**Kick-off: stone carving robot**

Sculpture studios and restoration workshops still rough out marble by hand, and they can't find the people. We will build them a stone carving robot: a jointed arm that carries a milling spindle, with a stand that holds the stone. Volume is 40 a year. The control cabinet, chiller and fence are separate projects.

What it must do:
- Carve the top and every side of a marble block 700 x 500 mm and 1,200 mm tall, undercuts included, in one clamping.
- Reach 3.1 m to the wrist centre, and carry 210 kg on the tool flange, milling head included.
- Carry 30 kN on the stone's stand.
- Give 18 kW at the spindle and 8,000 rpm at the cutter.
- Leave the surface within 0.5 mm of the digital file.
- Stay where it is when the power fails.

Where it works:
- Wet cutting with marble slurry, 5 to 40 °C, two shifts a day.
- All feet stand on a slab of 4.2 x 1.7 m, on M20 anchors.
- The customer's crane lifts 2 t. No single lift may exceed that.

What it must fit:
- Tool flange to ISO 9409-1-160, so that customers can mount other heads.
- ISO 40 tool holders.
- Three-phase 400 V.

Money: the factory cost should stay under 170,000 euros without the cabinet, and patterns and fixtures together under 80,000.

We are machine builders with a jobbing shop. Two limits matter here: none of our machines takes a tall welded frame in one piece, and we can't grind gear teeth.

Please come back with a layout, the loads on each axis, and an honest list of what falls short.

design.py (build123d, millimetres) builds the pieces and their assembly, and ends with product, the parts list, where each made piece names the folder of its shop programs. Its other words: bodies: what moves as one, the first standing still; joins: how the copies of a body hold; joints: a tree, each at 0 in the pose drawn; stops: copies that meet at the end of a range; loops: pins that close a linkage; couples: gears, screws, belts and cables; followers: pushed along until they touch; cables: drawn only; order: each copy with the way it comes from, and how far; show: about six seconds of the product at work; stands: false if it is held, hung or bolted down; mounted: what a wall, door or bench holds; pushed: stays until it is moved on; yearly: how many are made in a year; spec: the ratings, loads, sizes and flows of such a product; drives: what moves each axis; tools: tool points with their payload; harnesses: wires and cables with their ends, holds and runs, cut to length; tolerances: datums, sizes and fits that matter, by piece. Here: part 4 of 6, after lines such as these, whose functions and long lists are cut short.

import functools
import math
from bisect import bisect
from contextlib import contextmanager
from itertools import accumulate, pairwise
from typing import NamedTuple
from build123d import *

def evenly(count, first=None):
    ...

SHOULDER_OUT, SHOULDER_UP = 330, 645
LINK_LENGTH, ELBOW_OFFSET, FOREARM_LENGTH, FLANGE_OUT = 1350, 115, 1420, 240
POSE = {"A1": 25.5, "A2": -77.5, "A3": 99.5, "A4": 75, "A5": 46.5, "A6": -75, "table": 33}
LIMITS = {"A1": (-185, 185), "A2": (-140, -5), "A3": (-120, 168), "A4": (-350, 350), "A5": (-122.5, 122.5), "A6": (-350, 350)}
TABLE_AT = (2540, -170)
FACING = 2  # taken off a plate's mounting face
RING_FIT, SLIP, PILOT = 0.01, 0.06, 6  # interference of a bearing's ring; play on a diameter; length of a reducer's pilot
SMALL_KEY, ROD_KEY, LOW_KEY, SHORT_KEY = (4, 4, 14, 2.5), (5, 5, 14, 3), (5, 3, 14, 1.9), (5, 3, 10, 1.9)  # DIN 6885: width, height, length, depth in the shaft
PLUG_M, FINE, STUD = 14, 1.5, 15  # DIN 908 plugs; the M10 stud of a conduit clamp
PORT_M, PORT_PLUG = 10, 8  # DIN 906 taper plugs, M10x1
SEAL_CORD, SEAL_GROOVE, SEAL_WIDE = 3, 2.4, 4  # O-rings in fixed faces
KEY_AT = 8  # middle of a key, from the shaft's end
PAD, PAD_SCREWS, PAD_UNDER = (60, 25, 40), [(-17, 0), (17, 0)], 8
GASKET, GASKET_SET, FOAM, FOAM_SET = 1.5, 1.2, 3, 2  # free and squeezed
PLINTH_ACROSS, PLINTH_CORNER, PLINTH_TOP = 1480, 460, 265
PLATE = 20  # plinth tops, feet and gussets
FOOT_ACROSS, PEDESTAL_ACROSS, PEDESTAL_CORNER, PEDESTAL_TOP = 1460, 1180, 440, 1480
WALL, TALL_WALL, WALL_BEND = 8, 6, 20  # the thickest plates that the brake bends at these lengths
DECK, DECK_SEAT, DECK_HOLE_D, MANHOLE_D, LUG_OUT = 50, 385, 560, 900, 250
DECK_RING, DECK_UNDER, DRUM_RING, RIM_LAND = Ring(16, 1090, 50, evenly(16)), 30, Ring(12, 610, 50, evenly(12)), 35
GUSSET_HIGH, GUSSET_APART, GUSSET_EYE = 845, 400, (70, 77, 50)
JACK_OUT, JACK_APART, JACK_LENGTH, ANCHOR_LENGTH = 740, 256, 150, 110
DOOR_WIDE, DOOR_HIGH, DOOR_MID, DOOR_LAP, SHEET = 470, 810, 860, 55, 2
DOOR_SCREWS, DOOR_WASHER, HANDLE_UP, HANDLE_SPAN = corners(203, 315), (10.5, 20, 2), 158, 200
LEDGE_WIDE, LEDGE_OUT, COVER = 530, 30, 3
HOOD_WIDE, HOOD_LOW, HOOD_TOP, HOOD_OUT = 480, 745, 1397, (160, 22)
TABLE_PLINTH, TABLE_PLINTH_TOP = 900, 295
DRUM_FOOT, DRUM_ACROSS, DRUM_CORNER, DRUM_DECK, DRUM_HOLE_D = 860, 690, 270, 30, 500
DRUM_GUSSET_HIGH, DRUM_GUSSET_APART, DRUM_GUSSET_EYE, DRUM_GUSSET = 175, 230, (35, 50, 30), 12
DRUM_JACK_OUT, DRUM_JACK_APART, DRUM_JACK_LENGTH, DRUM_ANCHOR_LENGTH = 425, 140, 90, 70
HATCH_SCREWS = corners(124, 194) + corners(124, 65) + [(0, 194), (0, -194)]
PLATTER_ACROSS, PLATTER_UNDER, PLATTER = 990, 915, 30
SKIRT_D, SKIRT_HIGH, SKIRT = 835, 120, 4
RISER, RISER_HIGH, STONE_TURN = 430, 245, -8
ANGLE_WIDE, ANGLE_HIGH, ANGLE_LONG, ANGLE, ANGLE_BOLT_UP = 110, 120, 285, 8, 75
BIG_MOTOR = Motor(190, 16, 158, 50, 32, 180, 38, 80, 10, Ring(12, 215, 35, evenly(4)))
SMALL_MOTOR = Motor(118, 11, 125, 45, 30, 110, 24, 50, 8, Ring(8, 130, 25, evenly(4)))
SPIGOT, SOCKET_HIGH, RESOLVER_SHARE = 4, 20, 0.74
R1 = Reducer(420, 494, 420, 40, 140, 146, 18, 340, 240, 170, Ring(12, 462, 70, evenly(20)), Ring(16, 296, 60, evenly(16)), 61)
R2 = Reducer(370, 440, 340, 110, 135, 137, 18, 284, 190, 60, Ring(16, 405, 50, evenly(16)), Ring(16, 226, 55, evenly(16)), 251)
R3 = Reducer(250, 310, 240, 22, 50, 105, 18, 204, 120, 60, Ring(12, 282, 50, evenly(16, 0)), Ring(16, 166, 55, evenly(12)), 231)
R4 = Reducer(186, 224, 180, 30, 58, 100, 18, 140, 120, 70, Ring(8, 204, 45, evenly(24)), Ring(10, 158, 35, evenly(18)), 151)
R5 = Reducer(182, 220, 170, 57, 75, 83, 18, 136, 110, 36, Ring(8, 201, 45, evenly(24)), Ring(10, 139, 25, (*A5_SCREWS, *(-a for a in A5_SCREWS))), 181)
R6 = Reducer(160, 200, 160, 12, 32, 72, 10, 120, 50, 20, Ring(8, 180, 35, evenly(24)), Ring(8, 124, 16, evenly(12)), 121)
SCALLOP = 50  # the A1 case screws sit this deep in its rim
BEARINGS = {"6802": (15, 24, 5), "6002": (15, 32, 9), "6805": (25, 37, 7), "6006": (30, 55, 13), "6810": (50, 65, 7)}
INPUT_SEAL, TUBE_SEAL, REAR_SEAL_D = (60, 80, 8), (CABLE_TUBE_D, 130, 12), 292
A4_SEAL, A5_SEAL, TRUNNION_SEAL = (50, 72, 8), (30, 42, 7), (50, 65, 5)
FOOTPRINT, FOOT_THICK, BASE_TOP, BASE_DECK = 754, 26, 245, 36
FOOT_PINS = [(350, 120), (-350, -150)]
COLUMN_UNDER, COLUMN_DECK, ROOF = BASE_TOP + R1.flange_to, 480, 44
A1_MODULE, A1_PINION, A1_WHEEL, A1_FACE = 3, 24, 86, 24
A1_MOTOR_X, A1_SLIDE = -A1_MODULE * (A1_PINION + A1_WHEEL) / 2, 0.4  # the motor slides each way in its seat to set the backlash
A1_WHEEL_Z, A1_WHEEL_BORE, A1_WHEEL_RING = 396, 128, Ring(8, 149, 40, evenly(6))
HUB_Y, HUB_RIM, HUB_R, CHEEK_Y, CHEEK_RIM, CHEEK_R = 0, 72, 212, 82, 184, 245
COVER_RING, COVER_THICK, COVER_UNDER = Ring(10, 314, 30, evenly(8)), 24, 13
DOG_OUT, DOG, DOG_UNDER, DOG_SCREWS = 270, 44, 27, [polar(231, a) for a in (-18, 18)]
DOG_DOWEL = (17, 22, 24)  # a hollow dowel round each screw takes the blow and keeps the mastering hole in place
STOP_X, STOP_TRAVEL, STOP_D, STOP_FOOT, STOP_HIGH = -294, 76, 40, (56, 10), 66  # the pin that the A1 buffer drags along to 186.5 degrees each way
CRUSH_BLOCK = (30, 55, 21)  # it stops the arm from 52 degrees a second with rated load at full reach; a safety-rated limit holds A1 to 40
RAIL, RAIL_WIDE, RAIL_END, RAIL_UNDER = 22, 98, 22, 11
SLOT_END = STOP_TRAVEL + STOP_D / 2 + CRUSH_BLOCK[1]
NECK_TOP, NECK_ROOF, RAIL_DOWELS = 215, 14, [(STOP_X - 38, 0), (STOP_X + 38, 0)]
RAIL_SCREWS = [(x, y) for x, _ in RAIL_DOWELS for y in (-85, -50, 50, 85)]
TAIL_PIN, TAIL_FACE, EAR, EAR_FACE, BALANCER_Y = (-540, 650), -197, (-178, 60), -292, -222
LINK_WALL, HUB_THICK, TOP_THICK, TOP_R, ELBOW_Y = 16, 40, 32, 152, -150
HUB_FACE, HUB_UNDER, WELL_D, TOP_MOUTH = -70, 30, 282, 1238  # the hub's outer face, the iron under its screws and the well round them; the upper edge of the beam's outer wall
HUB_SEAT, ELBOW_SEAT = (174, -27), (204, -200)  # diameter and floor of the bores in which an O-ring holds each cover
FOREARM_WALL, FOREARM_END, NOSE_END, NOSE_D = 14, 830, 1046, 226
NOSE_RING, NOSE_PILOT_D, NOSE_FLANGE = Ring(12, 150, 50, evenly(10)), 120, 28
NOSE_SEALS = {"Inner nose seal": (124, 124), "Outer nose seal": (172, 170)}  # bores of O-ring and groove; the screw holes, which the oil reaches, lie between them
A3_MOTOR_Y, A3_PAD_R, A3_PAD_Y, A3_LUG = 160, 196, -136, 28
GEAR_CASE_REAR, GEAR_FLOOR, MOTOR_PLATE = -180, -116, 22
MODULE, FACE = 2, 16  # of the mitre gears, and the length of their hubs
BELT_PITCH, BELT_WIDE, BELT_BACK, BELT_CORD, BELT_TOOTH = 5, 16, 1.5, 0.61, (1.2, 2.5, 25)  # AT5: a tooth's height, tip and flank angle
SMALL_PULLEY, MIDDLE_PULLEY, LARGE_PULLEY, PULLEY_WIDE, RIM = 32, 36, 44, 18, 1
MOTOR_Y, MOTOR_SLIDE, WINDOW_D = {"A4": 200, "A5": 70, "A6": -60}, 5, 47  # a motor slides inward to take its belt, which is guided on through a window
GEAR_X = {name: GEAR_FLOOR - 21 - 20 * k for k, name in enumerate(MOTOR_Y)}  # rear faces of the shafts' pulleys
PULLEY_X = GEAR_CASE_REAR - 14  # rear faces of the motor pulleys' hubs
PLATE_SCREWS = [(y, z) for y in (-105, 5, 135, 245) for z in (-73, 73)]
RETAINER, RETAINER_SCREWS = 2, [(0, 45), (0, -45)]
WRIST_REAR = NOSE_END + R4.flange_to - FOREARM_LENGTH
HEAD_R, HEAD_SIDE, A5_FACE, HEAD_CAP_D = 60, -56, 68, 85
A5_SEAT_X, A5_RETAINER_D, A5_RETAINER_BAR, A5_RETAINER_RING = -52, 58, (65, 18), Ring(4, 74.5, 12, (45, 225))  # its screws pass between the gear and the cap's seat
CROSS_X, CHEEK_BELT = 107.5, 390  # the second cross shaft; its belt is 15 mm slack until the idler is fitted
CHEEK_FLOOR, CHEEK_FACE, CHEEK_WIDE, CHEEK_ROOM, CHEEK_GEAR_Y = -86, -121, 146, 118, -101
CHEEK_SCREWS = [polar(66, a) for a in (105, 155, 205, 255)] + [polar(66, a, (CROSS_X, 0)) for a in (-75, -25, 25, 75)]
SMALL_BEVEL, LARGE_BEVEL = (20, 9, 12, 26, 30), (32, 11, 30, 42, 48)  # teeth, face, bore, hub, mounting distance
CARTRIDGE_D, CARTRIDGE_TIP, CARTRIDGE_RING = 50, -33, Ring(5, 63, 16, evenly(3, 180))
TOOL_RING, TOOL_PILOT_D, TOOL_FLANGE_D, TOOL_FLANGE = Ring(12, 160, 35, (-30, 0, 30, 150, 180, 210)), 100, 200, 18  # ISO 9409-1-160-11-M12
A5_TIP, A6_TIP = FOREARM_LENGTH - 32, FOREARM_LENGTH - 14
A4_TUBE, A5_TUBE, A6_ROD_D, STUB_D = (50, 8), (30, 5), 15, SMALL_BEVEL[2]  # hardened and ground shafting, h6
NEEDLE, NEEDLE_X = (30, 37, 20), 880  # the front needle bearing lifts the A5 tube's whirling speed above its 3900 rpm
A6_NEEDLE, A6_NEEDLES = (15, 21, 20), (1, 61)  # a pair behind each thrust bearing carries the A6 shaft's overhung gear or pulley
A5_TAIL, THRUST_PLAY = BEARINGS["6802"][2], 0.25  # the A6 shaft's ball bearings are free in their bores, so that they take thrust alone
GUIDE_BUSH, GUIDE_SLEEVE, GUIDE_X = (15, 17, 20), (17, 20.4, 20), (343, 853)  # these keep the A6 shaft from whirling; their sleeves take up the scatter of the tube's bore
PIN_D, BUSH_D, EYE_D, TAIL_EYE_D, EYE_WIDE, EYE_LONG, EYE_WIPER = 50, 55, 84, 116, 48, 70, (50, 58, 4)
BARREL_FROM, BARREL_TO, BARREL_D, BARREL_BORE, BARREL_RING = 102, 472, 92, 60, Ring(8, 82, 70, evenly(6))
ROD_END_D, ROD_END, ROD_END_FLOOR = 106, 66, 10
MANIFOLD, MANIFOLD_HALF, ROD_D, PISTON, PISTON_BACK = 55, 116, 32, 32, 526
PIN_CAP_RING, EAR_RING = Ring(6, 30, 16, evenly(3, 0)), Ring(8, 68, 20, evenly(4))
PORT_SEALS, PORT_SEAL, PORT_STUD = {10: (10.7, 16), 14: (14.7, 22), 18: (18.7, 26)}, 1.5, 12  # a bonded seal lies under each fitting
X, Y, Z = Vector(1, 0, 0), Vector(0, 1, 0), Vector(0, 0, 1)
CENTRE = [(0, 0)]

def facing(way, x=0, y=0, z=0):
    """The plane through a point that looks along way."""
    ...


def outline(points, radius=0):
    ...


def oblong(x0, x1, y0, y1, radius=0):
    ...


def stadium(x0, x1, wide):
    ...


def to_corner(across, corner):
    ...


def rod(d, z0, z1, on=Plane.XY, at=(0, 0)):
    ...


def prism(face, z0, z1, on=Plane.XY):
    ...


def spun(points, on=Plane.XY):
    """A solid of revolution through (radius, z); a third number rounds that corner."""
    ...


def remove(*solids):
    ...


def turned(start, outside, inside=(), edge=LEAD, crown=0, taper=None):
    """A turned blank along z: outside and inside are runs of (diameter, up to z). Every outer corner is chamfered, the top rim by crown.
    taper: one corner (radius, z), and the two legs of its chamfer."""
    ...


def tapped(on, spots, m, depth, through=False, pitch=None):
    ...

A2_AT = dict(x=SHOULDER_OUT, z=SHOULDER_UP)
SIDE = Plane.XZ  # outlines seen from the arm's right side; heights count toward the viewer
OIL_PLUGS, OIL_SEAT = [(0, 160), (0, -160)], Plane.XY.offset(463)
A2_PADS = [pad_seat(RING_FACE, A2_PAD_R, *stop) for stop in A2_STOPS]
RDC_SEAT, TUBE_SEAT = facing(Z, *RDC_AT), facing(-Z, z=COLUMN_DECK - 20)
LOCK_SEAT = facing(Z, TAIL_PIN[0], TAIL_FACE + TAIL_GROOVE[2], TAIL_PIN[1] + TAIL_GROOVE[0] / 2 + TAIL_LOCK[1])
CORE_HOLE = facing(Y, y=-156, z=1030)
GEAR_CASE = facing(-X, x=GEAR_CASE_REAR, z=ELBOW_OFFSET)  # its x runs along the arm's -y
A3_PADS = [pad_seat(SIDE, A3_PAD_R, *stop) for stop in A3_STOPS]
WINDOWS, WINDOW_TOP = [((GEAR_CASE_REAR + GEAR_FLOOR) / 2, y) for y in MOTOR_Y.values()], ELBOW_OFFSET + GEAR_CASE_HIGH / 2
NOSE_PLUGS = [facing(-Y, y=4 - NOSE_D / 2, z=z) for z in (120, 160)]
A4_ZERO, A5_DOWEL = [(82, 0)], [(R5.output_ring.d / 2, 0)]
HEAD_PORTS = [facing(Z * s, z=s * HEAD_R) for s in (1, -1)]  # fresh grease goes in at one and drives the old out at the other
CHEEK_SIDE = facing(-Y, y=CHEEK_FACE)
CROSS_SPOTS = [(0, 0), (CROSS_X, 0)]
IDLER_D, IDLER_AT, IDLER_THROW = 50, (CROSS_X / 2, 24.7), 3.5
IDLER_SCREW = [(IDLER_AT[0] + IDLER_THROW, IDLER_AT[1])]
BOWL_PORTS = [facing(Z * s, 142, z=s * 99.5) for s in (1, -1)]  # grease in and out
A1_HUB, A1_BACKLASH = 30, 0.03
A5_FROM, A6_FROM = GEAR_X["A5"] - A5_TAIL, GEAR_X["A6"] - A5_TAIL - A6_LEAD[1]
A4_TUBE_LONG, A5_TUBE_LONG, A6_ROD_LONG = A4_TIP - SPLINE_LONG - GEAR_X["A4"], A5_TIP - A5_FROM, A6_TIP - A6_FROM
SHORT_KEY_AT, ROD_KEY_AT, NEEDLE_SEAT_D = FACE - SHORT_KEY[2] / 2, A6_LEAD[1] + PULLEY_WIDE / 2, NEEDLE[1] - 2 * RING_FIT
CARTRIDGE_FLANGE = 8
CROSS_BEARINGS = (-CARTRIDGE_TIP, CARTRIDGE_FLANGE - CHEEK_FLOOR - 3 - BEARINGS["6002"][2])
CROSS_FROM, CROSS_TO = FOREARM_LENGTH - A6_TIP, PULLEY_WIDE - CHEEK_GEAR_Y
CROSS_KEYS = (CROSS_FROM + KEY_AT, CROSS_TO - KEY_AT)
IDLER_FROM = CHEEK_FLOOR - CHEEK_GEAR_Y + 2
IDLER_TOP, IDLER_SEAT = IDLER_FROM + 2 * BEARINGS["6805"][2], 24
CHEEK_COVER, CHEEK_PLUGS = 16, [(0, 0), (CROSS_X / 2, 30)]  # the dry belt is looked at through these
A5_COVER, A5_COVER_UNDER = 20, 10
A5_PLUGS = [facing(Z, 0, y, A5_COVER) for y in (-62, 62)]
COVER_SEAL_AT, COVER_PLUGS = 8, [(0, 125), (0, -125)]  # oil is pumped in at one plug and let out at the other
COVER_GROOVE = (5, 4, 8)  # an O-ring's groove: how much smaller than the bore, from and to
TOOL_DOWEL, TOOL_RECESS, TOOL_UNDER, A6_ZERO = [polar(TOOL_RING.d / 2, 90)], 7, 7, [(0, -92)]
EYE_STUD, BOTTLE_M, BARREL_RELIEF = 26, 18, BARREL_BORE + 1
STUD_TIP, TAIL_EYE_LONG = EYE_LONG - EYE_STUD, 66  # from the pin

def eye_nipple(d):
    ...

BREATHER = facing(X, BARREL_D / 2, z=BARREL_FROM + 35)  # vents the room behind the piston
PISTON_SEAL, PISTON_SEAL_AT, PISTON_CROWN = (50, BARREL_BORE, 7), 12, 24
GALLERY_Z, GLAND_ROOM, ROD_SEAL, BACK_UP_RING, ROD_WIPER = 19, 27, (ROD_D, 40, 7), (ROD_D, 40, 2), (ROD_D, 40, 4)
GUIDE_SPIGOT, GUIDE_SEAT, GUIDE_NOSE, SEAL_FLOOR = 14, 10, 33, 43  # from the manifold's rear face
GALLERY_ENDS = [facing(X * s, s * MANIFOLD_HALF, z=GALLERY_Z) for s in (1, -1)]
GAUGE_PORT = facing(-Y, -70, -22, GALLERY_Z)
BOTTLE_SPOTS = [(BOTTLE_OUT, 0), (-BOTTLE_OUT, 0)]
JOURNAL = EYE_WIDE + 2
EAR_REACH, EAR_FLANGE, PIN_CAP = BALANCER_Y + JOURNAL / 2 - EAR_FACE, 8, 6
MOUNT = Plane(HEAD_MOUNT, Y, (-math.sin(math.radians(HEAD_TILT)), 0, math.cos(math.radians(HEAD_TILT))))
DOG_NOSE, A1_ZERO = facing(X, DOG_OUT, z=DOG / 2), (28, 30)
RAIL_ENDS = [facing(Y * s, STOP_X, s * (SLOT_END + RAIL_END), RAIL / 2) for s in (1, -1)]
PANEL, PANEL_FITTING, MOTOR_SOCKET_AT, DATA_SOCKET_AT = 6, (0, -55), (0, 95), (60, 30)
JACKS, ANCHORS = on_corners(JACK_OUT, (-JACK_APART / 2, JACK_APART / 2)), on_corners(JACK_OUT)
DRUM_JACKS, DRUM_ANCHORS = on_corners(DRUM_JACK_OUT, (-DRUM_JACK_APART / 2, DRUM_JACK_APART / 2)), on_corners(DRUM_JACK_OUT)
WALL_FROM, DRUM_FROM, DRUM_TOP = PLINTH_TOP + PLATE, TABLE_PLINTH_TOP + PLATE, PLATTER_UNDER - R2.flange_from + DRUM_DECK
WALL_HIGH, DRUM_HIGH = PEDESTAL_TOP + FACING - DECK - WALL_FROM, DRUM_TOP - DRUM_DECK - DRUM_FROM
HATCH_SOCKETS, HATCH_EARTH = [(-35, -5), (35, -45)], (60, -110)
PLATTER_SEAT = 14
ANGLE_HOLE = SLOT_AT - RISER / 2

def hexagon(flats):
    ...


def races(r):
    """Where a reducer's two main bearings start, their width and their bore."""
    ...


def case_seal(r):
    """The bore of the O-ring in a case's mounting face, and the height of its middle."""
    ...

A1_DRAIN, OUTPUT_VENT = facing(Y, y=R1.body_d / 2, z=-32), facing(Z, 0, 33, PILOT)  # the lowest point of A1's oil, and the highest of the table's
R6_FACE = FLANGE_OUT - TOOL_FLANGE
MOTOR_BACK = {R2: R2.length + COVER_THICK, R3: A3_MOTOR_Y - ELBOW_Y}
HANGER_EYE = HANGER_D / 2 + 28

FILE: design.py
def make_reel_rope(bend, mouth):
    """From its swaged loop in the hanger's eye to the reel's mouth."""
    start = Vector(HANGER_EYE + 18.3)
    with BuildPart() as rope:
        with Locations(SIDE.location * Pos(HANGER_EYE + 9.3)):
            Torus(9, 1.5)
        add(rod(6, -3, 6, way := Plane(start, z_dir=bend - start)))
        add(rod(3, 0, (bend - start).length, way))
        add(rod(10, -4, (mouth - bend).length, Plane(bend, z_dir=mouth - bend)))  # the rope's stop
    return rope.part


REEL_DROP, REEL_EYE, REEL_PIN = 135, 15, (12, 16)


def make_spring_reel():
    """It hangs along x from its eye. The case has a hole for a safety rope, and a key sets the spring at its hub."""
    side = [(20, 14), (REEL_DROP - 35, 73), (REEL_DROP + 40, 70), (REEL_DROP + 92, 16)]
    with BuildPart() as reel:
        add(prism(outline(side + [(x, -y) for x, y in side[::-1]], 18), -12, 26))
        fillet(reel.edges().filter_by(Plane.XY), 5)
        add(Pos(REEL_DROP) * spun([(0, -22), (22, -22), (24, -16), (60, -12), (60, 26), (24, 30), (22, 36), (0, 36)]))
        remove(prism(oblong(0, 40, -40, 40), -12, 0))
        extrude(stadium(0, 40, 28), 14, dir=Z)
        remove(rod(REEL_EYE, 0, 14, at=((REEL_EYE - REEL_PIN[0]) / 2, 0)), rod(10, -12, 26, at=(50, 0)), prism(Pos(REEL_DROP) * hexagon(10), 28, 36))
    return reel.part


def make_shoulder_screw():
    d, long = REEL_PIN
    with BuildPart() as screw:
        turned(-16, [(10, 0), (d, long), (18, long + 9)])
        remove(prism(hexagon(6), long + 4, long + 9))
    return screw.part


def make_handle():
    x = HANDLE_SPAN / 2
    with BuildPart() as handle:
        add(prism(outline([(-x - 11, 0), (-x + 11, 0), (-x + 13, 30), (x - 13, 30), (x - 11, 0), (x + 11, 0), (x + 7, 48), (-x - 7, 48)]), -11, 11, SIDE))
        fillet(handle.edges().filter_by(Axis.Y).filter_by_position(Axis.Z, 1, 50), 12)
        tapped(facing(-Z), [(-x, 0), (x, 0)], 8, 15)
    return handle.part


RISER_FACES = [Plane(Rot(0, 0, a) * facing(X, RISER / 2, z=ANGLE_BOLT_UP).location) for a in evenly(4, 0)]


def make_riser():
    with BuildPart() as riser:
        Box(RISER, RISER, RISER_HIGH, align=(Align.CENTER, Align.CENTER, Align.MIN))
        remove(*(rod(16, -60, 0, on) for on in RISER_FACES))
    return riser.part


STONE_ROWS = [(0, -390, -356, 404, -290, 260), (330, -392, -350, 408, -290, 260), (600, -345, -355, 408, -290, 255), (860, -315, -355, 392, -290, 250),
              (1130, -360, -358, 392, -290, 242), (1410, -366, -358, 394, -290, 235)]  # height; left side at the back and at the front; right, front and back
STONE_KINK = (80, 14)  # two saw cuts meet on the front
STONE_BACK = [(-500, 1170), (-250, 1200), (-150, 1285), (60, 1400), (500, 1412), (500, 1500), (-500, 1500)]  # what is sawn off the top
STONE_FRONT = [(-262, 1500), (-262, 1000), (-200, 940), (-183, 612), (-150, 672), (95, 540), (290, 600), (500, 590), (500, 1500)]  # roughed out of the front
STONE_LEDGE = [(-400, 612), (-195, 612), (-205, 800), (-284, 1120), (-400, 1160)]  # and out of the left corner, seen from the side
STONE_FIGURE = {  # each limb: from, to, and its radii at even steps
    "bowed head": ((-158, -95, 975), (-234, -178, 1322), (36, 54, 60, 72, 75, 86, 88, 91, 84, 62)),
    "shoulders": ((-170, -75, 1215), (40, -60, 1275), (50, 62, 60, 54)),
    "robe's hem": ((-8, -160, 520), (-52, -104, 960), (84, 96, 90, 93, 80, 84, 66, 68, 54, 58, 47, 46)),
    "robe": ((-64, -100, 900), (-56, -92, 1182), (42, 50, 53, 54, 64, 61, 64, 58, 57, 44)),
    "leg": ((42, -116, 520), (68, -108, 1130), (46, 48, 45, 43, 52, 68, 66, 44)),
    "body": ((76, -102, 1010), (30, -82, 1340), (44, 54, 53, 52, 56, 46)),
    "raised head": ((36, -76, 1230), (54, -72, 1400), (40, 56, 57, 44)),
    "elbow": ((70, -112, 1075), (98, -136, 1215), (24, 40, 43, 26)),
    "shield": ((184, -58, 992), (208, -56, 1260), (16, 48, 58, 54, 42, 14)),
    "child": ((252, -134, 500), (296, -138, 740), (80, 84, 72, 46, 40)),
    "child's head": ((312, -142, 708), (316, -144, 872), (40, 68, 76, 68, 40)),
    "knee": ((-118, -152, 620), (-92, -122, 872), (26, 32, 37, 22)),
    "draped figure": ((-244, -196, 560), (-192, -222, 985), (74, 78, 68, 66, 60, 58, 44)),
    "arm": ((-136, -250, 620), (-200, -250, 880), (26, 28, 26, 33, 28)),
    "left fold": ((-338, -204, 590), (-296, -220, 850), (17, 21, 23, 18)),
    "middle fold": ((-226, -266, 590), (-290, -240, 830), (20, 18, 19, 22))}


def limb(start, end, radii):
    """A smooth round body with domed ends."""
    long = math.dist(start, end)
    first, last = 0.5 * radii[0], long - 0.5 * radii[-1]
    side = [Vector(r, 0, first + (last - first) * k / (len(radii) - 1)) for k, r in enumerate(radii)]
    profile = Wire([Edge.make_spline([Vector(), *side, Z * long], [X, -X], scale=False), Edge.make_line(Z * long, Vector())])
    return Plane(start, z_dir=Vector(end) - Vector(start)).location * Solid.revolve(Face(profile), 360, Axis.Z)

def make_stone_block():
    """A quarry block with a group of figures milled out of its upper half."""
    kink, back = STONE_KINK
    rings = [Wire.make_polygon([(x0, y1, z), (left, y0, z), (kink, y0, z), (x1, y0 + back, z), (x1, y1, z)]) for z, x0, left, x1, y0, y1 in STONE_ROWS]
    with BuildPart() as block:
        add(Solid.make_loft(rings, True))
        remove(prism(outline(STONE_FRONT, 6), 60, 400, SIDE), prism(outline(STONE_BACK), -400, 400, SIDE), prism(outline(STONE_LEDGE, 8), -500, -186, Plane.YZ))
        for sizes in STONE_FIGURE.values():
            add(limb(*sizes))
    return block.part



FLOOR = Location()
BASE = Pos(0, 0, PEDESTAL_TOP)
COLUMN = BASE * Rot(0, 0, -POSE["A1"])
LINK = COLUMN * Pos(SHOULDER_OUT, 0, SHOULDER_UP) * Rot(0, POSE["A2"] + 90, 0)
FOREARM = LINK * Pos(0, 0, LINK_LENGTH) * Rot(0, POSE["A3"] - 90, 0)
WRIST = FOREARM * Pos(FOREARM_LENGTH, 0, ELBOW_OFFSET) * Rot(POSE["A4"], 0, 0)
SWIVEL = WRIST * Rot(0, POSE["A5"], 0)
FLANGE = SWIVEL * Pos(FLANGE_OUT) * Rot(POSE["A6"], 0, 0) * facing(X).location
HEAD = FLANGE * MOUNT.location.inverse()
DRUM = Pos(*TABLE_AT)
TABLE = DRUM * Pos(0, 0, PLATTER_UNDER) * Rot(0, 0, POSE["table"])


def point(frame, *p):
    return (frame * Pos(*p)).position


def toward(frame, way=Z):
    return point(frame, way) - frame.position


def at(frame, way, x=0, y=0, z=0, turn=0):
    """A place in a frame, with its z along way."""
    return frame * facing(way, x, y, z).location * Rot(0, 0, turn)


def up(frame, z, turn=0):
    return frame * Pos(0, 0, z) * Rot(0, 0, turn)


def flipped(frame, z=0):
    return at(frame, -Z, z=z)


TAIL_POINT, EAR_POINT = point(COLUMN, TAIL_PIN[0], BALANCER_Y, TAIL_PIN[1]), point(LINK, EAR[0], BALANCER_Y, EAR[1])
PIN_SPAN = (EAR_POINT - TAIL_POINT).length
BALANCER = Plane(TAIL_POINT, toward(COLUMN, Y).cross(EAR_POINT - TAIL_POINT), EAR_POINT - TAIL_POINT).location
PISTON_AT = PIN_SPAN - PISTON_BACK

# ======== Every copy with its place, body and joins, in the order of assembly

PLACES, BODIES, JOINS, STEPS, JOINTS, COUPLES, DRIVES = {}, {"floor": []}, [], [[]], [], [], []


def copy(piece, body, place):
    PLACES.setdefault(piece, []).append(place)
    name = f"{piece}-{len(PLACES[piece])}"
    BODIES.setdefault(body, []).append(name)
    return name


def step(names, way, travel, **how):
    """way is where it comes from, or a list of straight moves from its place outward."""
    STEPS[-1].append({"put": names, **({"path": way} if isinstance(way, list) else {"from": way, "travel": travel}), **how})


def put(piece, body, place, way=Z, travel=100, **joins):
    """One copy; way counts in its own frame. joins: kind=copies."""
    name = copy(piece, body, place)
    step([name], [toward(place, move) for move in way] if isinstance(way, list) else toward(place, way), travel)
    for kind, others in joins.items():
        JOINS.extend([name, other, kind] for other in ([others] if isinstance(others, str) else others))
    return name


def fasten(piece, body, frame, spots, travel, sideways=None):
    """With sideways, they are brought in front of their holes from both sides, along that way."""
    if not sideways:
        return step([copy(piece, body, frame * Pos(*spot)) for spot in spots], toward(frame), travel)
    for way in (sideways, -sideways):
        step([copy(piece, body, frame * Pos(*spot)) for spot in spots if toward(frame, spot).dot(way) > 0], [toward(frame) * (travel + 10), way * 250], 0)


def screws(body, frame, spots, m, length, sideways=None):
    fasten(f"Screw M{m}x{length}", body, frame, spots, length + 2, sideways)


def screw_ring(body, frame, ring, sideways=None):
    screws(body, frame, ring.spots, ring.m, ring.length, sideways)


@contextmanager
def aside(name, way, travel=0, **how):
    STEPS.append([])
    yield
    built = STEPS.pop()
    STEPS[-1].append({"group": name, "steps": built})
    step(["@" + name], way, travel, **how)


def hinge(name, on, moves, frame, **more):
    JOINTS.append({"name": name, "type": "hinge", "on": on, "moves": moves, "at": frame.position, "axis": toward(frame), **more})


def axis(name, on, moves, frame):
    hinge(name, on, moves, frame, range=[limit - POSE[name] for limit in LIMITS[name]])


def shaft(name, on, frame, drive, ratio, between, **more):
    """A body of its own that turns with another joint."""
    hinge(name, on, name, frame)
    COUPLES.append({"follows": name, "drive": drive, "ratio": ratio, "between": between, **more})


def bearing(size, inner_body, outer_body, place, way=Z, travel=40, shaft=None, bore=None):
    rings = [copy(f"Bearing {size} inner", inner_body, place), copy(f"Bearing {size} outer", outer_body, place)]
    step(rings, toward(place, way), travel)
    JOINS.extend([ring, seat_of, "press"] for ring, seat_of in zip(rings, (shaft, bore)) if seat_of)
    return rings


REDUCERS = {"A1": R1, "A2": R2, "A3": R3, "A4": R4, "A5": R5, "A6": R6}
MOTORS = {"Main motor": BIG_MOTOR, "Wrist motor": SMALL_MOTOR}


def reducer(size, place, case_body, output_body, input_body, way, travel, output=None, turn=0):
    """A reducer whose case lies at place and whose output lies at output. Gives its case, output and input."""
    r, kind = REDUCERS[size], f"{size} reducer"
    parts = [copy(f"{kind} case", case_body, place), copy(f"{kind} output", output_body, output), copy(f"{kind} input", input_body, up(place, 0, turn))]
    others = [copy(f"{size} main bearing", case_body, up(place, z)) for z in races(r)[:2]] + [copy(f"{size} output seal", case_body, flipped(place, -r.head - 2))]
    step([*parts, *others, copy(f"{size} case seal", case_body, up(place, case_seal(r)[1]))], toward(place, way), travel)
    return parts


MOTOR_AT = {}


@contextmanager
def motor(joint, kind, body, place, turn=0, path=None):
    """A motor and its screws; it comes straight from behind, or along path. Gives the rotor, for what goes on its shaft beforehand."""
    m = MOTORS[kind]
    with aside(f"{joint} motor", path or toward(place, -Z), 260):
        parts = [copy(f"{kind} {part}", body, place) for part in ("stator", "brake", "resolver")] + [copy(f"{kind} rotor", f"{joint} rotor", up(place, 0, turn))]
        step(parts, Z, 10)
        yield parts[3]
    screw_ring(body, flipped(place, -m.flange), m.ring)
    MOTOR_AT[joint] = (m, place, parts)


def direct_motor(joint, body, place, turn, path=None):
    """A main motor whose keyed shaft goes straight into the reducer."""
    with motor(joint, "Main motor", body, place, turn, path):
        pass


def belt(piece, body, place, way):
    """place lies at the pulley's open side."""
    return put(piece, body, up(place, (PULLEY_WIDE - RIM - BELT_WIDE) / 2), way)


def belted(name, on, frame, drive, between, band, **more):
    hinge(name, on, name, frame)
    COUPLES.append({"follows": name, "drive": drive, "between": between, "belt": band, **more})


KEYS = {SMALL_KEY: "Key 4x4", ROD_KEY: "Key 5x5", LOW_KEY: "Key 5x3", SHORT_KEY: "Key 5x3x10"}


def key_on(key, body, frame, shaft_d, z, shaft, way=Z, travel=6):
    return put(KEYS[key], body, frame * Plane((shaft_d / 2 - key[3], 0, z), Z, X).location, way, travel, press=shaft)


def stop_pads(body, frame, seats):
    for on in seats:
        put("Stop pad", body, frame * on.location, travel=20)
        screws(body, up(frame * on.location, PAD_UNDER), PAD_SCREWS, 6, 20)


def ports(body, frame, planes):
    for on in planes:
        put("Taper plug", body, frame * on.location, travel=12)


def walls(pieces, frame, *others):
    """Four quarter walls, welded to each other and to the plates."""
    done = []
    for k, piece in enumerate(pieces):
        done.append(put(piece, "floor", up(frame, 0, 90 * k), X + Y * (piece == "Table plinth wall"), 200, weld=[*others, *done[-1:], *done[:k == 3]]))
    return done


def lugs(sides, frame, across, offsets):
    for k, side in enumerate(sides):
        for y in offsets:
            put("Anchor lug", "floor", up(frame, 0, 90 * k) * Pos(across / 2 - WALL, y), -X, weld=side)


def gussets(piece, frame, out, apart, thick, foot, sides):
    for k in range(4):
        for side in (0, 1):
            put(piece, "floor", at(up(frame, 0, 45 + 90 * k), -Y, out, apart * (side - 0.5) + thick / 2), X + Y, weld=[foot, sides[(k + side) % 4]])


def anchor(frame, studs, stud_length, jacks, jack_length):
    fasten(f"Stud M20x{stud_length}", "floor", up(frame, stud_length - PLATE), studs, stud_length)
    fasten("Nut M20", "floor", up(frame, PLATE), studs, stud_length)
    fasten(f"Bolt M20x{jack_length}", "floor", up(frame, jack_length), jacks, 30)


def build_pedestal():
    top = put("Plinth top", "floor", up(FLOOR, PLINTH_TOP - PLATE))
    lugs(walls(["Plinth wall"] * 4, FLOOR, top), FLOOR, PLINTH_ACROSS, (LUG_OUT, -LUG_OUT))
    frame = up(FLOOR, WALL_FROM)
    vent = at(FLOOR, X, PEDESTAL_ACROSS / 2, z=HOOD_LOW)
    with aside("pedestal", Z, 300):
        foot = put("Pedestal foot", "floor", up(FLOOR, PLINTH_TOP))
        sides = walls(["Vent wall", "Pedestal wall", "Pedestal wall", "Door wall"], frame, foot)
        for spot in DOOR_SCREWS:
            put("Nut M10", "floor", flipped(DOOR * Pos(*spot), -TALL_WALL), weld=sides[3])
        put("Pedestal rim", "floor", up(frame, WALL_HIGH - PLATE), weld=sides)
        gussets("Pedestal gusset", frame, to_corner(PEDESTAL_ACROSS, PEDESTAL_CORNER), GUSSET_APART, PLATE, foot, sides)
        put("Drip ledge", "floor", DOOR * Pos(0, DOOR_HIGH / 2 + 20), weld=sides[3])
        hood = put("Vent hood", "floor", vent, weld=sides[0])
        put("Hood roof", "floor", at(vent, -Y, y=HOOD_TOP - HOOD_LOW + COVER + 0.7), -Z, weld=[sides[0], hood])
        put("Hose arm", "floor", HOSE_POST, weld=sides[2])
        deck = put("Pedestal deck", "floor", up(frame, WALL_HIGH))
        screw_ring("floor", up(frame, WALL_HIGH + DECK_UNDER), DECK_RING)
    anchor(up(FLOOR, PLINTH_TOP), ANCHORS, ANCHOR_LENGTH, JACKS, JACK_LENGTH)
    for piece, spot in zip(("Foot pin", "Diamond pin"), FOOT_PINS):
        put(piece, "floor", BASE * Plane((*spot, -30), Vector(FOOT_PINS[0]) - Vector(FOOT_PINS[1]), Z).location, press=deck)


def close_reducer(body, place):
    """The motor flange and its seals behind a reducer of the A2 size."""
    back = flipped(place, -R2.length)
    put("Rear seal", body, up(back, -SEAL_GROOVE / 2))
    flange = put("Motor flange", body, back)
    screw_ring(body, up(back, COVER_UNDER), COVER_RING)
    fasten("Oil plug", body, up(back, COVER_THICK), COVER_PLUGS, 14)
    put("Input seal", body, flipped(back, COVER_SEAL_AT + INPUT_SEAL[2]), -Z, press=flange)


def build_table():
    top = put("Table plinth top", "floor", up(DRUM, TABLE_PLINTH_TOP - PLATE))
    lugs(walls(["Table plinth wall"] * 4, DRUM, top), DRUM, TABLE_PLINTH, (LUG_OUT,))
    frame, place = up(DRUM, DRUM_FROM), up(DRUM, PLATTER_UNDER + FACING)
    with aside("drum", Z, 300):
        foot = put("Drum foot", "floor", up(DRUM, TABLE_PLINTH_TOP))
        sides = walls(["Hatch wall"] + ["Drum wall"] * 3, frame, foot)
        put("Drum rim", "floor", up(frame, DRUM_HIGH - PLATE), weld=sides)
        gussets("Drum gusset", frame, to_corner(DRUM_ACROSS, DRUM_CORNER), DRUM_GUSSET_APART, DRUM_GUSSET, foot, sides)
    anchor(up(DRUM, TABLE_PLINTH_TOP), DRUM_ANCHORS, DRUM_ANCHOR_LENGTH, DRUM_JACKS, DRUM_JACK_LENGTH)
    with aside("table drive", Z, 300):
        put("Drum deck", "floor", up(frame, DRUM_HIGH))
        _, output, drive = reducer("A2", place, "floor", "table", "table rotor", -Z, 200, up(TABLE, FACING))
        screw_ring("floor", flipped(place, -R2.flange_to), R2.case_ring)
        close_reducer("floor", place)
        ports("table", up(TABLE, FACING), [OUTPUT_VENT])
    screw_ring("floor", up(DRUM, DRUM_TOP), DRUM_RING)
    direct_motor("table", "floor", up(place, -MOTOR_BACK[R2]), 0, [Z * -100, Y * -SOCKET_HIGH / 2, X * 600])
    put("Hatch gasket", "floor", up(HATCH, -GASKET_SET))
    with aside("hatch", toward(HATCH), 100):
        put("Hatch", "floor", HATCH)
        fasten("Panel socket", "floor", up(HATCH, PANEL), HATCH_SOCKETS, 20)
    screws("floor", up(HATCH, PANEL), HATCH_SCREWS, 6, 16)
    with aside("platter", Z, 200):
        put("Skirt", "table", up(TABLE, -SKIRT_HIGH), -Z, weld=put("Platter", "table", TABLE))
    screws("table", up(TABLE, PLATTER_SEAT), R2.output_ring.spots, 16, 40)
    hinge("table", "floor", "table", TABLE)
    shaft("table rotor", "floor", place, "table", R2.ratio, [drive, output], unit=True)


def load_stone():
    riser = put("Riser", "table", up(TABLE, PLATTER))
    for a in evenly(4, 0):
        foot = up(TABLE, PLATTER, a) * Pos(RISER / 2)
        with aside(f"angle {a:.0f}", toward(foot, X), 100):
            bracket = put("Angle bracket", "table", foot)
            for y in (ANGLE - 46, 46):
                put("Angle rib", "table", at(foot, -Y, ANGLE, y, ANGLE), X + Y, weld=bracket)
        fasten("Bolt M16x60", "table", at(foot, X, ANGLE, z=ANGLE_BOLT_UP), CENTRE, 65)
        fasten("Bolt M16x60", "table", up(foot, ANGLE), [(ANGLE_HOLE, 0)], 65)
        fasten("Nut M16", "table", flipped(foot, -PLATTER), [(ANGLE_HOLE, 0)], 30)
    put("Stone block", "table", up(TABLE, PLATTER + RISER_HIGH, STONE_TURN), [Z * 0.5, X * 900], rests=riser)  # it is bedded in plaster, so that the cutter cannot tip it


def build_shoulder():
    """The column is built upside down: the A1 reducer and the base are bolted on from below."""
    put("Tube seal", "column", up(COLUMN * TUBE_SEAT.location, -TUBE_SEAL[2]), press=put("Rotating column", "column", COLUMN))
    place = flipped(COLUMN, BASE_TOP)
    with aside("A1 reducer", -Z, 300):
        _, output, drive = reducer("A1", place, "column", "floor", "A1 centre gear", Z, 10, flipped(BASE, BASE_TOP))
        wheel = put("A1 centre gear", "A1 centre gear", up(COLUMN, A1_WHEEL_Z))
        screw_ring("A1 centre gear", up(COLUMN, A1_WHEEL_Z + A1_FACE), A1_WHEEL_RING)
    screw_ring("column", up(place, -R1.flange_from - SCALLOP), R1.case_ring)
    ports("column", place, [A1_DRAIN])
    dog = up(place, -R1.flange_from)
    with aside("stop dog", -Z, 100):
        block = put("Stop dog", "column", dog)
        for spot in DOG_SCREWS:
            put("Hollow dowel", "column", dog * Pos(*spot, -DOG_DOWEL[2] / 2), -Z, press=block)
        horn = put("Stop horn", "column", dog * DOG_NOSE.location, press=block)
        put("Buffer", "column", dog * DOG_NOSE.location, press=horn)
    screws("column", up(dog, DOG_UNDER), DOG_SCREWS, 16, 60)
    with aside("base", -Z, 300):
        base = put("Base frame", "floor", BASE)
        put("Stop pin", "stop pin", (neck := up(BASE, NECK_TOP)) * Pos(STOP_X))
        for spot in RAIL_DOWELS:
            put("Shear dowel", "floor", neck * Pos(*spot, -NECK_ROOF), press=base)
        put("Stop rail", "floor", neck)
        screws("floor", up(neck, RAIL_UNDER), RAIL_SCREWS, 10, 25)
        for turn, end in zip((0, 180), RAIL_ENDS):
            put("Crush block", "floor", up(neck * Pos(STOP_X), (RAIL - CRUSH_BLOCK[2]) / 2, turn) * Pos(0, SLOT_END))
            screws("floor", neck * end.location, CENTRE, 6, 35)
    screw_ring("floor", flipped(BASE, BASE_TOP - BASE_DECK), R1.output_ring)
    JOINTS.append({"name": "A1 stop", "type": "slide", "on": "floor", "moves": "stop pin", "at": point(neck, STOP_X), "axis": Y, "range": [-STOP_TRAVEL, STOP_TRAVEL]})
    fasten("Oil plug", "column", COLUMN * OIL_SEAT.location, OIL_PLUGS, 14)
    put("Cable guard", "floor", up(BASE, COLUMN_DECK + 4), press=output)
    seat_at = at(COLUMN, -Z, A1_MOTOR_X, z=COLUMN_DECK, turn=180)
    put("Motor seal", "column", up(seat_at, SPIGOT + SEAL_GROOVE / 2), -Z)
    with motor("A1", "Main motor", "column", seat_at, 180 / A1_PINION) as rotor:
        pinion = put("A1 pinion", "A1 rotor", up(seat_at, COLUMN_DECK - A1_WHEEL_Z - A1_FACE - 1 - A1_HUB, 180 / A1_PINION), press=rotor)
    axis("A1", "floor", "column", place)
    shaft("A1 centre gear", "column", place, "A1", -R1.ratio, [drive, output], unit=True)
    shaft("A1 rotor", "column", seat_at, "A1 centre gear", -A1_WHEEL / A1_PINION, [pinion, wheel])


def link_cover(end, place):
    with aside(f"{end.lower()} cover", toward(place), 300):
        put(f"{end} cover seal", "link arm", up(place, sum(COVER_GROOVE[1:]) / 2), -Z, 20, snap=put(f"{end} cover", "link arm", place), press="Link arm-1")


def build_link():
    place = at(COLUMN, -Y, y=HUB_Y, **A2_AT)
    _, output, drive = reducer("A2", place, "column", "link arm", "A2 rotor", -Z, 300, at(LINK, -Y, y=HUB_Y))
    screw_ring("column", flipped(place, -R2.flange_to), R2.case_ring)
    stop_pads("column", COLUMN, A2_PADS)
    put("Core plug", "link arm", LINK * CORE_HOLE.location, travel=20, press=put("Link arm", "link arm", LINK, -Y, 500))
    screw_ring("link arm", at(LINK, -Y, y=HUB_Y - HUB_UNDER), R2.output_ring)
    ports("link arm", at(LINK, -Y, y=HUB_Y), [OUTPUT_VENT])
    link_cover("Hub", at(LINK, -Y, y=HUB_SEAT[1]))
    close_reducer("column", place)
    direct_motor("A2", "column", up(place, -MOTOR_BACK[R2], 90), -90)
    axis("A2", "column", "link arm", at(LINK, Y, y=HUB_Y))
    shaft("A2 rotor", "column", flipped(place), "A2", R2.ratio, [drive, output], unit=True)


def build_elbow():
    place, seat_at = at(FOREARM, -Y, y=ELBOW_Y), at(FOREARM, -Y, y=A3_MOTOR_Y)
    with aside("forearm", toward(FOREARM, Y), 300):
        forearm = put("Forearm", "forearm", FOREARM)
        _, output, drive = reducer("A3", place, "forearm", "link arm", "A3 rotor", Z, 300, at(LINK, -Y, y=ELBOW_Y, z=LINK_LENGTH))
        screw_ring("forearm", up(place, -R3.flange_from), R3.case_ring)
        stop_pads("forearm", FOREARM, A3_PADS)
    screw_ring("link arm", at(LINK, -Y, y=ELBOW_Y - TOP_THICK, z=LINK_LENGTH), R3.output_ring)
    link_cover("Elbow", at(LINK, -Y, y=ELBOW_SEAT[1], z=LINK_LENGTH))
    put("Input seal", "forearm", up(seat_at, SPIGOT + 9), -Z, press=forearm)
    direct_motor("A3", "forearm", seat_at, 0)
    axis("A3", "link arm", "forearm", flipped(place))
    shaft("A3 rotor", "forearm", flipped(place), "A3", -R3.ratio, [drive, output], unit=True)


def on_a4(x, way=X, y=0):
    """A place on the forearm's axis, or beside it; its own x looks to the left."""
    return at(FOREARM, way, x, y, ELBOW_OFFSET, 180 * (way.X < 0))


def build_a4_shaft():
    rear, seat_at = on_a4(GEAR_X["A4"]), on_a4(GEAR_FLOOR)
    with aside("A4 shaft", toward(rear, -Z), 1300):
        outer = put("A4 tube", "A4 shaft", rear)
        for place, way in ((rear, -Z), (on_a4(NEEDLE_X), Z)):
            put("Needle bearing", "A4 shaft", place, way, 200, press=outer)
        put("Needle seal", "A4 shaft", on_a4(NEEDLE_X + NEEDLE[2]), Z, 200, press=outer)
        put("A4 spline", "A4 shaft", up(rear, A4_TUBE_LONG), press=outer)
        put("A4 collar", "A4 shaft", up(seat_at, BEARINGS["6810"][2]), -Z, press=outer)
        bearing("6810", "A4 shaft", "forearm", seat_at, -Z, shaft=outer, bore="Forearm-1")
        put("A4 collar", "A4 shaft", flipped(seat_at), press=outer)
        put("Bearing retainer", "forearm", flipped(seat_at))
        key_on(LOW_KEY, "A4 shaft", rear, A4_TUBE[0], KEY_AT, outer)
        put("A4 pulley", "A4 shaft", rear, -Z, press=outer)
    screws("forearm", flipped(seat_at, -RETAINER), RETAINER_SCREWS, 4, 12)


def build_inner_shafts():
    """The A5 and A6 shafts go in through the wrist's head as one unit. With their pulleys drawn off, they come out again with the wrist."""
    rear, front, tail, apex = on_a4(A5_FROM), on_a4(A5_TIP, -X), on_a4(A6_FROM), on_a4(FOREARM_LENGTH, -X)
    seat_at, nest = on_a4(FOREARM_LENGTH + A5_SEAT_X, -X), at(WRIST, X, A5_SEAT_X)
    with aside("inner shafts", toward(rear), 1750):
        middle = put("A5 tube", "A5 shaft", rear)
        for x, way in zip(GUIDE_X, (-Z, Z)):
            step(guide := [copy(f"Guide {part}", "A5 shaft", on_a4(x)) for part in ("bush", "sleeve")], toward(rear, way), 600)
            JOINS.append([guide[1], middle, "press"])
        for end in (rear, front):
            for z in A6_NEEDLES[::-1]:
                put("A6 needle bearing", "A5 shaft", up(end, A5_TAIL + z), -Z, press=middle)
        put("A5 collar", "A5 shaft", up(seat_at, BEARINGS["6006"][2]), -Z, press=middle)
        bearing("6006", "A5 shaft", "wrist", seat_at, -Z, shaft=middle, bore="Wrist body-1")
        put("A5 collar", "A5 shaft", up(front, FACE), -Z, press=middle)
        put("A5 retainer", "wrist", nest)
        key_on(SHORT_KEY, "A5 shaft", front, A5_TUBE[0], SHORT_KEY_AT, middle)
        put("Large mitre gear", "A5 shaft", apex, -Z, press=middle)
        with aside("A6 shaft", toward(rear), 1650):
            inner = put("A6 shaft", "A6 shaft", tail)
            bearing("6802", "A6 shaft", "A5 shaft", front, -Z, shaft=inner)
            put("A6 spacer", "A6 shaft", flipped(front))
            key_on(ROD_KEY, "A6 shaft", on_a4(A6_TIP, -X), A6_ROD_D, KEY_AT, inner)
            put("A6 mitre gear", "A6 shaft", apex, -Z, press=inner)
        bearing("6802", "A6 shaft", "A5 shaft", rear, -Z, shaft=inner)
    screw_ring("wrist", up(nest, RETAINER), A5_RETAINER_RING)
    put("End cap", "wrist", at(WRIST, X, HEAD_R - 4), press="Wrist body-1")
    key_on(LOW_KEY, "A5 shaft", rear, A5_TUBE[0], A5_TAIL + KEY_AT, middle, [Z * 4, X * -60])
    put("A5 pulley", "A5 shaft", on_a4(GEAR_X["A5"]), -Z, press=middle)
    put("A6 spacer", "A6 shaft", flipped(rear))
    key_on(ROD_KEY, "A6 shaft", tail, A6_ROD_D, ROD_KEY_AT, inner, [Z * 4, X * -60])
    put("A6 pulley", "A6 shaft", on_a4(GEAR_X["A6"]), -Z, press=inner)


def build_wrist():
    nose = on_a4(FOREARM_END)
    with aside("wrist housing", toward(nose), 100):
        put("A4 shaft seal", "forearm", up(nose, -PILOT), -Z, press=put("Wrist housing", "forearm", nose))
        for piece in NOSE_SEALS:
            put(piece, "forearm", up(nose, SEAL_GROOVE / 2), -Z)
    screws("forearm", up(nose, NOSE_FLANGE), NOSE_RING.spots, NOSE_RING.m, NOSE_RING.length)
    for on in NOSE_PLUGS:
        put("Oil plug", "forearm", nose * on.location)
    build_a4_shaft()
    place, out = up(nose, NOSE_END + R4.flange_to - FOREARM_END), at(WRIST, X, WRIST_REAR)
    _, output, drive = reducer("A4", place, "forearm", "wrist", "A4 shaft", Z, 200, out)
    screw_ring("forearm", up(place, -R4.flange_from), R4.case_ring)
    put("A5 shaft seal", "wrist", flipped(out, PILOT), -Z, press=output)
    put("Wrist body", "wrist", WRIST, X)
    screw_ring("wrist", up(out, 20), R4.output_ring, toward(WRIST))
    ports("wrist", WRIST, HEAD_PORTS)
    axis("A4", "forearm", "wrist", place)
    shaft("A4 shaft", "forearm", place, "A4", R4.ratio, [drive, output], unit=True)
    build_inner_shafts()

def build_swivel():
    bearing("6810", "swivel", "wrist", at(WRIST, Y, y=HEAD_SIDE + TRUNNION_SEAL[2]), -Z, shaft="Bearing cartridge-1", bore="Wrist body-1")
    put("Trunnion seal", "wrist", at(WRIST, Y, y=HEAD_SIDE), -Z, press="Wrist body-1")
    put("Swivel housing", "swivel", SWIVEL, X, 300)
    ports("swivel", SWIVEL, BOWL_PORTS)
    place, half = at(SWIVEL, -Y, y=A5_FACE), 180 / LARGE_BEVEL[0]
    with aside("A5 reducer", toward(SWIVEL, Y), 200):
        case, output, drive = reducer("A5", place, "swivel", "wrist", "A5 input", Z, 10, at(WRIST, -Y, y=A5_FACE), POSE["A5"] - A5_PHASE - half)
        gear = put("Large mitre gear", "A5 input", at(WRIST, Y, turn=A5_PHASE + half), -Z, press=drive)
        put("Shear dowel", "wrist", at(WRIST, -Y, y=A5_FACE) * Pos(*A5_DOWEL[0], 1 - R5.head), press=output)
    put("A5 cover", "swivel", cover := flipped(place, -R5.flange_to))
    screw_ring("swivel", up(cover, A5_COVER_UNDER), R5.case_ring)
    ports("swivel", cover, A5_PLUGS)
    screw_ring("wrist", at(WRIST, -Y, y=A5_FACE - 12), R5.output_ring, toward(SWIVEL))
    axis("A5", "wrist", "swivel", flipped(place))
    shaft("A5 input", "wrist", flipped(place), "A5", 1 - R5.ratio, [drive, case], unit=True)
    shaft("A5 shaft", "wrist", on_a4(A5_TIP), "A5 input", 1, ["Large mitre gear-1", gear])

    small = 180 / SMALL_BEVEL[0]
    turns, pulleys = [CROSS_PHASE + small, 0], []
    for k, ((x, _), turn) in enumerate(zip(CROSS_SPOTS, turns), 1):
        body, fixed = f"cross shaft {k}", at(SWIVEL, -Y, x)
        frame = up(fixed, 0, turn)
        with aside(f"cartridge {k}", toward(fixed), 150):
            cross = put("Cross shaft", body, frame)
            for z, way in zip(CROSS_BEARINGS, (-Z, Z)):
                bearing("6002", body, "swivel", up(fixed, z), way, shaft=cross, bore=f"Bearing cartridge-{k}")
            put("Bearing cartridge", "swivel", fixed)
            for z in CROSS_KEYS:
                key_on(SMALL_KEY, body, frame, STUB_D, z, cross)
            put("Small mitre gear", body, frame, -Z, press=cross)
        screw_ring("swivel", up(fixed, CARTRIDGE_FLANGE - CHEEK_FLOOR), CARTRIDGE_RING)
        pulleys.append(put("Cheek pulley", body, flipped(frame, CROSS_TO), -Z, press=cross))
    band = belt("Cheek belt", "swivel", at(SWIVEL, -Y, y=CHEEK_GEAR_Y - RIM), Z)
    floor = at(SWIVEL, -Y, y=CHEEK_FLOOR)
    with aside("idler", [toward(floor, Y) * 4, toward(floor) * 60]):
        post = put("Idler post", "swivel", foot := floor * Pos(*IDLER_AT))
        for z in (IDLER_FROM, IDLER_TOP - BEARINGS["6805"][2]):
            bearing("6805", "swivel", "idler", up(foot, z), shaft=post, bore="Idler roller-1")
        roller = put("Idler roller", "idler", foot)
    screws("swivel", up(floor, IDLER_SEAT), IDLER_SCREW, 8, 40)
    put("Cheek gasket", "swivel", SWIVEL * CHEEK_SIDE.location)
    put("Cheek cover", "swivel", side := up(SWIVEL * CHEEK_SIDE.location, GASKET_SET))
    screws("swivel", up(side, 5), CHEEK_SCREWS, 5, 16)
    fasten("Oil plug", "swivel", up(side, CHEEK_COVER), CHEEK_PLUGS, 20)

    place, turn, out = at(SWIVEL, X, R6_FACE), small - turns[1], up(FLANGE, -TOOL_FLANGE)
    with aside("A6 reducer", toward(place), 150):
        _, output, drive = reducer("A6", place, "swivel", "flange", "A6 input", Z, 10, out, turn)
        gear = put("Small mitre gear", "A6 input", at(SWIVEL, X, CROSS_X, turn=turn), -Z, press=drive)
    screw_ring("swivel", up(place, -R6.flange_from), R6.case_ring)
    flange = put("Tool flange", "flange", out)
    screw_ring("flange", up(out, TOOL_UNDER), R6.output_ring)
    put("Flange pin", "flange", out * Pos(*TOOL_DOWEL[0], 2), press=flange)
    axis("A6", "swivel", "flange", place)
    shaft("A6 input", "swivel", place, "A6", R6.ratio, [drive, output], unit=True)
    shaft("cross shaft 2", "swivel", at(SWIVEL, -Y, CROSS_X, CHEEK_FLOOR), "A6 input", -1, ["Small mitre gear-2", gear])
    belted("cross shaft 1", "wrist", at(SWIVEL, -Y, y=CHEEK_FLOOR), "cross shaft 2", pulleys, band)
    belted("idler", "swivel", up(foot, IDLER_FROM), "cross shaft 2", [roller, pulleys[1]], band, crossed=True)
    shaft("A6 shaft", "wrist", on_a4(A5_TIP), "cross shaft 1", 1, ["A6 mitre gear-1", "Small mitre gear-1"])


BELT_NAMES = ("Long belt", "Middle belt", "Short belt")


def build_wrist_drives():
    belts = [belt(piece, "forearm", up(on_a4(GEAR_X[joint]), 0, 180 * (y < 0)), -Z) for piece, (joint, y) in zip(BELT_NAMES, MOTOR_Y.items())]
    back = FOREARM * GEAR_CASE.location
    with aside("motor plate", toward(back), 100):
        cover = put("Motor plate", "forearm", back)
        put("Plate gasket", "forearm", up(back, FOAM_SET - FOAM), -Z, glue=cover)
        for y in MOTOR_Y.values():
            put("Motor gasket", "forearm", back * Pos(-y, 0, MOTOR_PLATE - SPIGOT - FOAM_SET), glue=cover)
    screws("forearm", up(back, MOTOR_PLATE), [(-y, z) for y, z in PLATE_SCREWS], 8, 40)
    for (joint, y), band in zip(MOTOR_Y.items(), belts):
        seat_at = on_a4(GEAR_CASE_REAR - MOTOR_PLATE, y=y)
        with motor(joint, "Wrist motor", "forearm", seat_at) as rotor:
            driver = put(f"{joint} motor pulley", f"{joint} rotor", on_a4(PULLEY_X, y=y), press=rotor)
        belted(f"{joint} rotor", "forearm", seat_at, f"{joint} shaft", [driver, f"{joint} pulley-1"], band)
    for spot in WINDOWS:
        put("Window cap", "forearm", FOREARM * Pos(*spot, WINDOW_TOP), travel=20, press="Forearm-1")


def sealed_fitting(piece, m, port):
    put(f"Port seal M{m}", "cylinder", port, travel=20)
    put(piece, "cylinder", up(port, PORT_SEAL), travel=20)


def build_balancer():
    tail, ear = at(COLUMN, -Y, TAIL_PIN[0], TAIL_FACE, TAIL_PIN[1]), at(LINK, Y, EAR[0], EAR_FACE, EAR[1])
    put("Tail pin", "column", tail, press="Rotating column-1")
    put("Lock screw", "column", COLUMN * LOCK_SEAT.location, travel=30)
    front = up(BALANCER, BARREL_TO)
    with aside("balancer", toward(COLUMN, -Y), 250, turn={"at": TAIL_POINT, "axis": toward(COLUMN, Y), "angle": 11}):
        put("Cylinder cap", "cylinder", BALANCER, -Z, weld=put("Barrel", "cylinder", BALANCER))
        with aside("piston", toward(BALANCER), 350):
            put("Piston rod", "piston", up(BALANCER, PISTON_AT))
            put("Piston", "piston", up(BALANCER, PISTON_AT), -Z)
            put("Piston seal", "piston", up(BALANCER, PISTON_AT + PISTON_SEAL_AT), -Z, snap="Piston-1")
        put("Barrel seal", "cylinder", up(front, -1.2), travel=250)
        with aside("manifold", toward(BALANCER), 250):
            manifold = put("Manifold", "cylinder", front)
            put("Back-up ring", "cylinder", flipped(front, SEAL_FLOOR))
            put("Rod seal", "cylinder", flipped(front, SEAL_FLOOR - BACK_UP_RING[2]), press=manifold)
            put("Rod guide", "cylinder", front, -Z, press=manifold)
            put("Rod wiper", "cylinder", up(front, MANIFOLD - ROD_WIPER[2]), press=manifold)
        screw_ring("cylinder", up(front, MANIFOLD), BARREL_RING)
        for spot in BOTTLE_SPOTS:
            sealed_fitting("Accumulator", BOTTLE_M, flipped(front) * Pos(*spot))
        for piece, end in zip(("Burst disc", "Fill valve"), GALLERY_ENDS):
            sealed_fitting(piece, PLUG_M, front * end.location)
        put("Breather", "cylinder", BALANCER * BREATHER.location, travel=20)
        sealed_fitting("Pressure gauge", PORT_M, front * GAUGE_PORT.location)
        put("Lock nut", "cylinder", up(BALANCER, TAIL_EYE_LONG), -Z)
        put("Rod end", "piston", up(BALANCER, PIN_SPAN - EYE_LONG - ROD_END))
        for piece, d, body, z, side in (("Tail eye", TAIL_EYE_D, "cylinder", 0, 1), ("Rod eye", EYE_D, "piston", PIN_SPAN, -1)):
            place = BALANCER * Plane((0, side * EYE_WIDE / 2, z), Z * side, Y * -side).location
            put("Eye bush", body, up(place, EYE_WIPER[2]), press=(eye := put(piece, body, place, -X)))
            for wiper in (flipped(place, EYE_WIPER[2]), up(place, EYE_WIDE - EYE_WIPER[2])):
                put("Eye wiper", body, wiper, press=eye)
            put("Grease nipple", body, place * eye_nipple(d).location, travel=10)
    put("Ear pin", "link arm", ear, -Z)
    screw_ring("link arm", flipped(ear, -EAR_FLANGE), EAR_RING)
    for body, end in (("column", up(tail, JOURNAL)), ("link arm", up(ear, EAR_REACH))):
        put("Pin cap", body, end, travel=30)
        screw_ring(body, up(end, PIN_CAP), PIN_CAP_RING)
    hinge("balancer pivot", "column", "cylinder", at(BALANCER, Y))
    stroke = [BARREL_FROM + 15 + PISTON_CROWN - PISTON_AT, BARREL_TO - GUIDE_SPIGOT - PISTON - PISTON_AT]
    JOINTS.append({"name": "balancer stroke", "type": "slide", "on": "cylinder", "moves": "piston", "at": front.position, "axis": toward(BALANCER), "range": stroke})
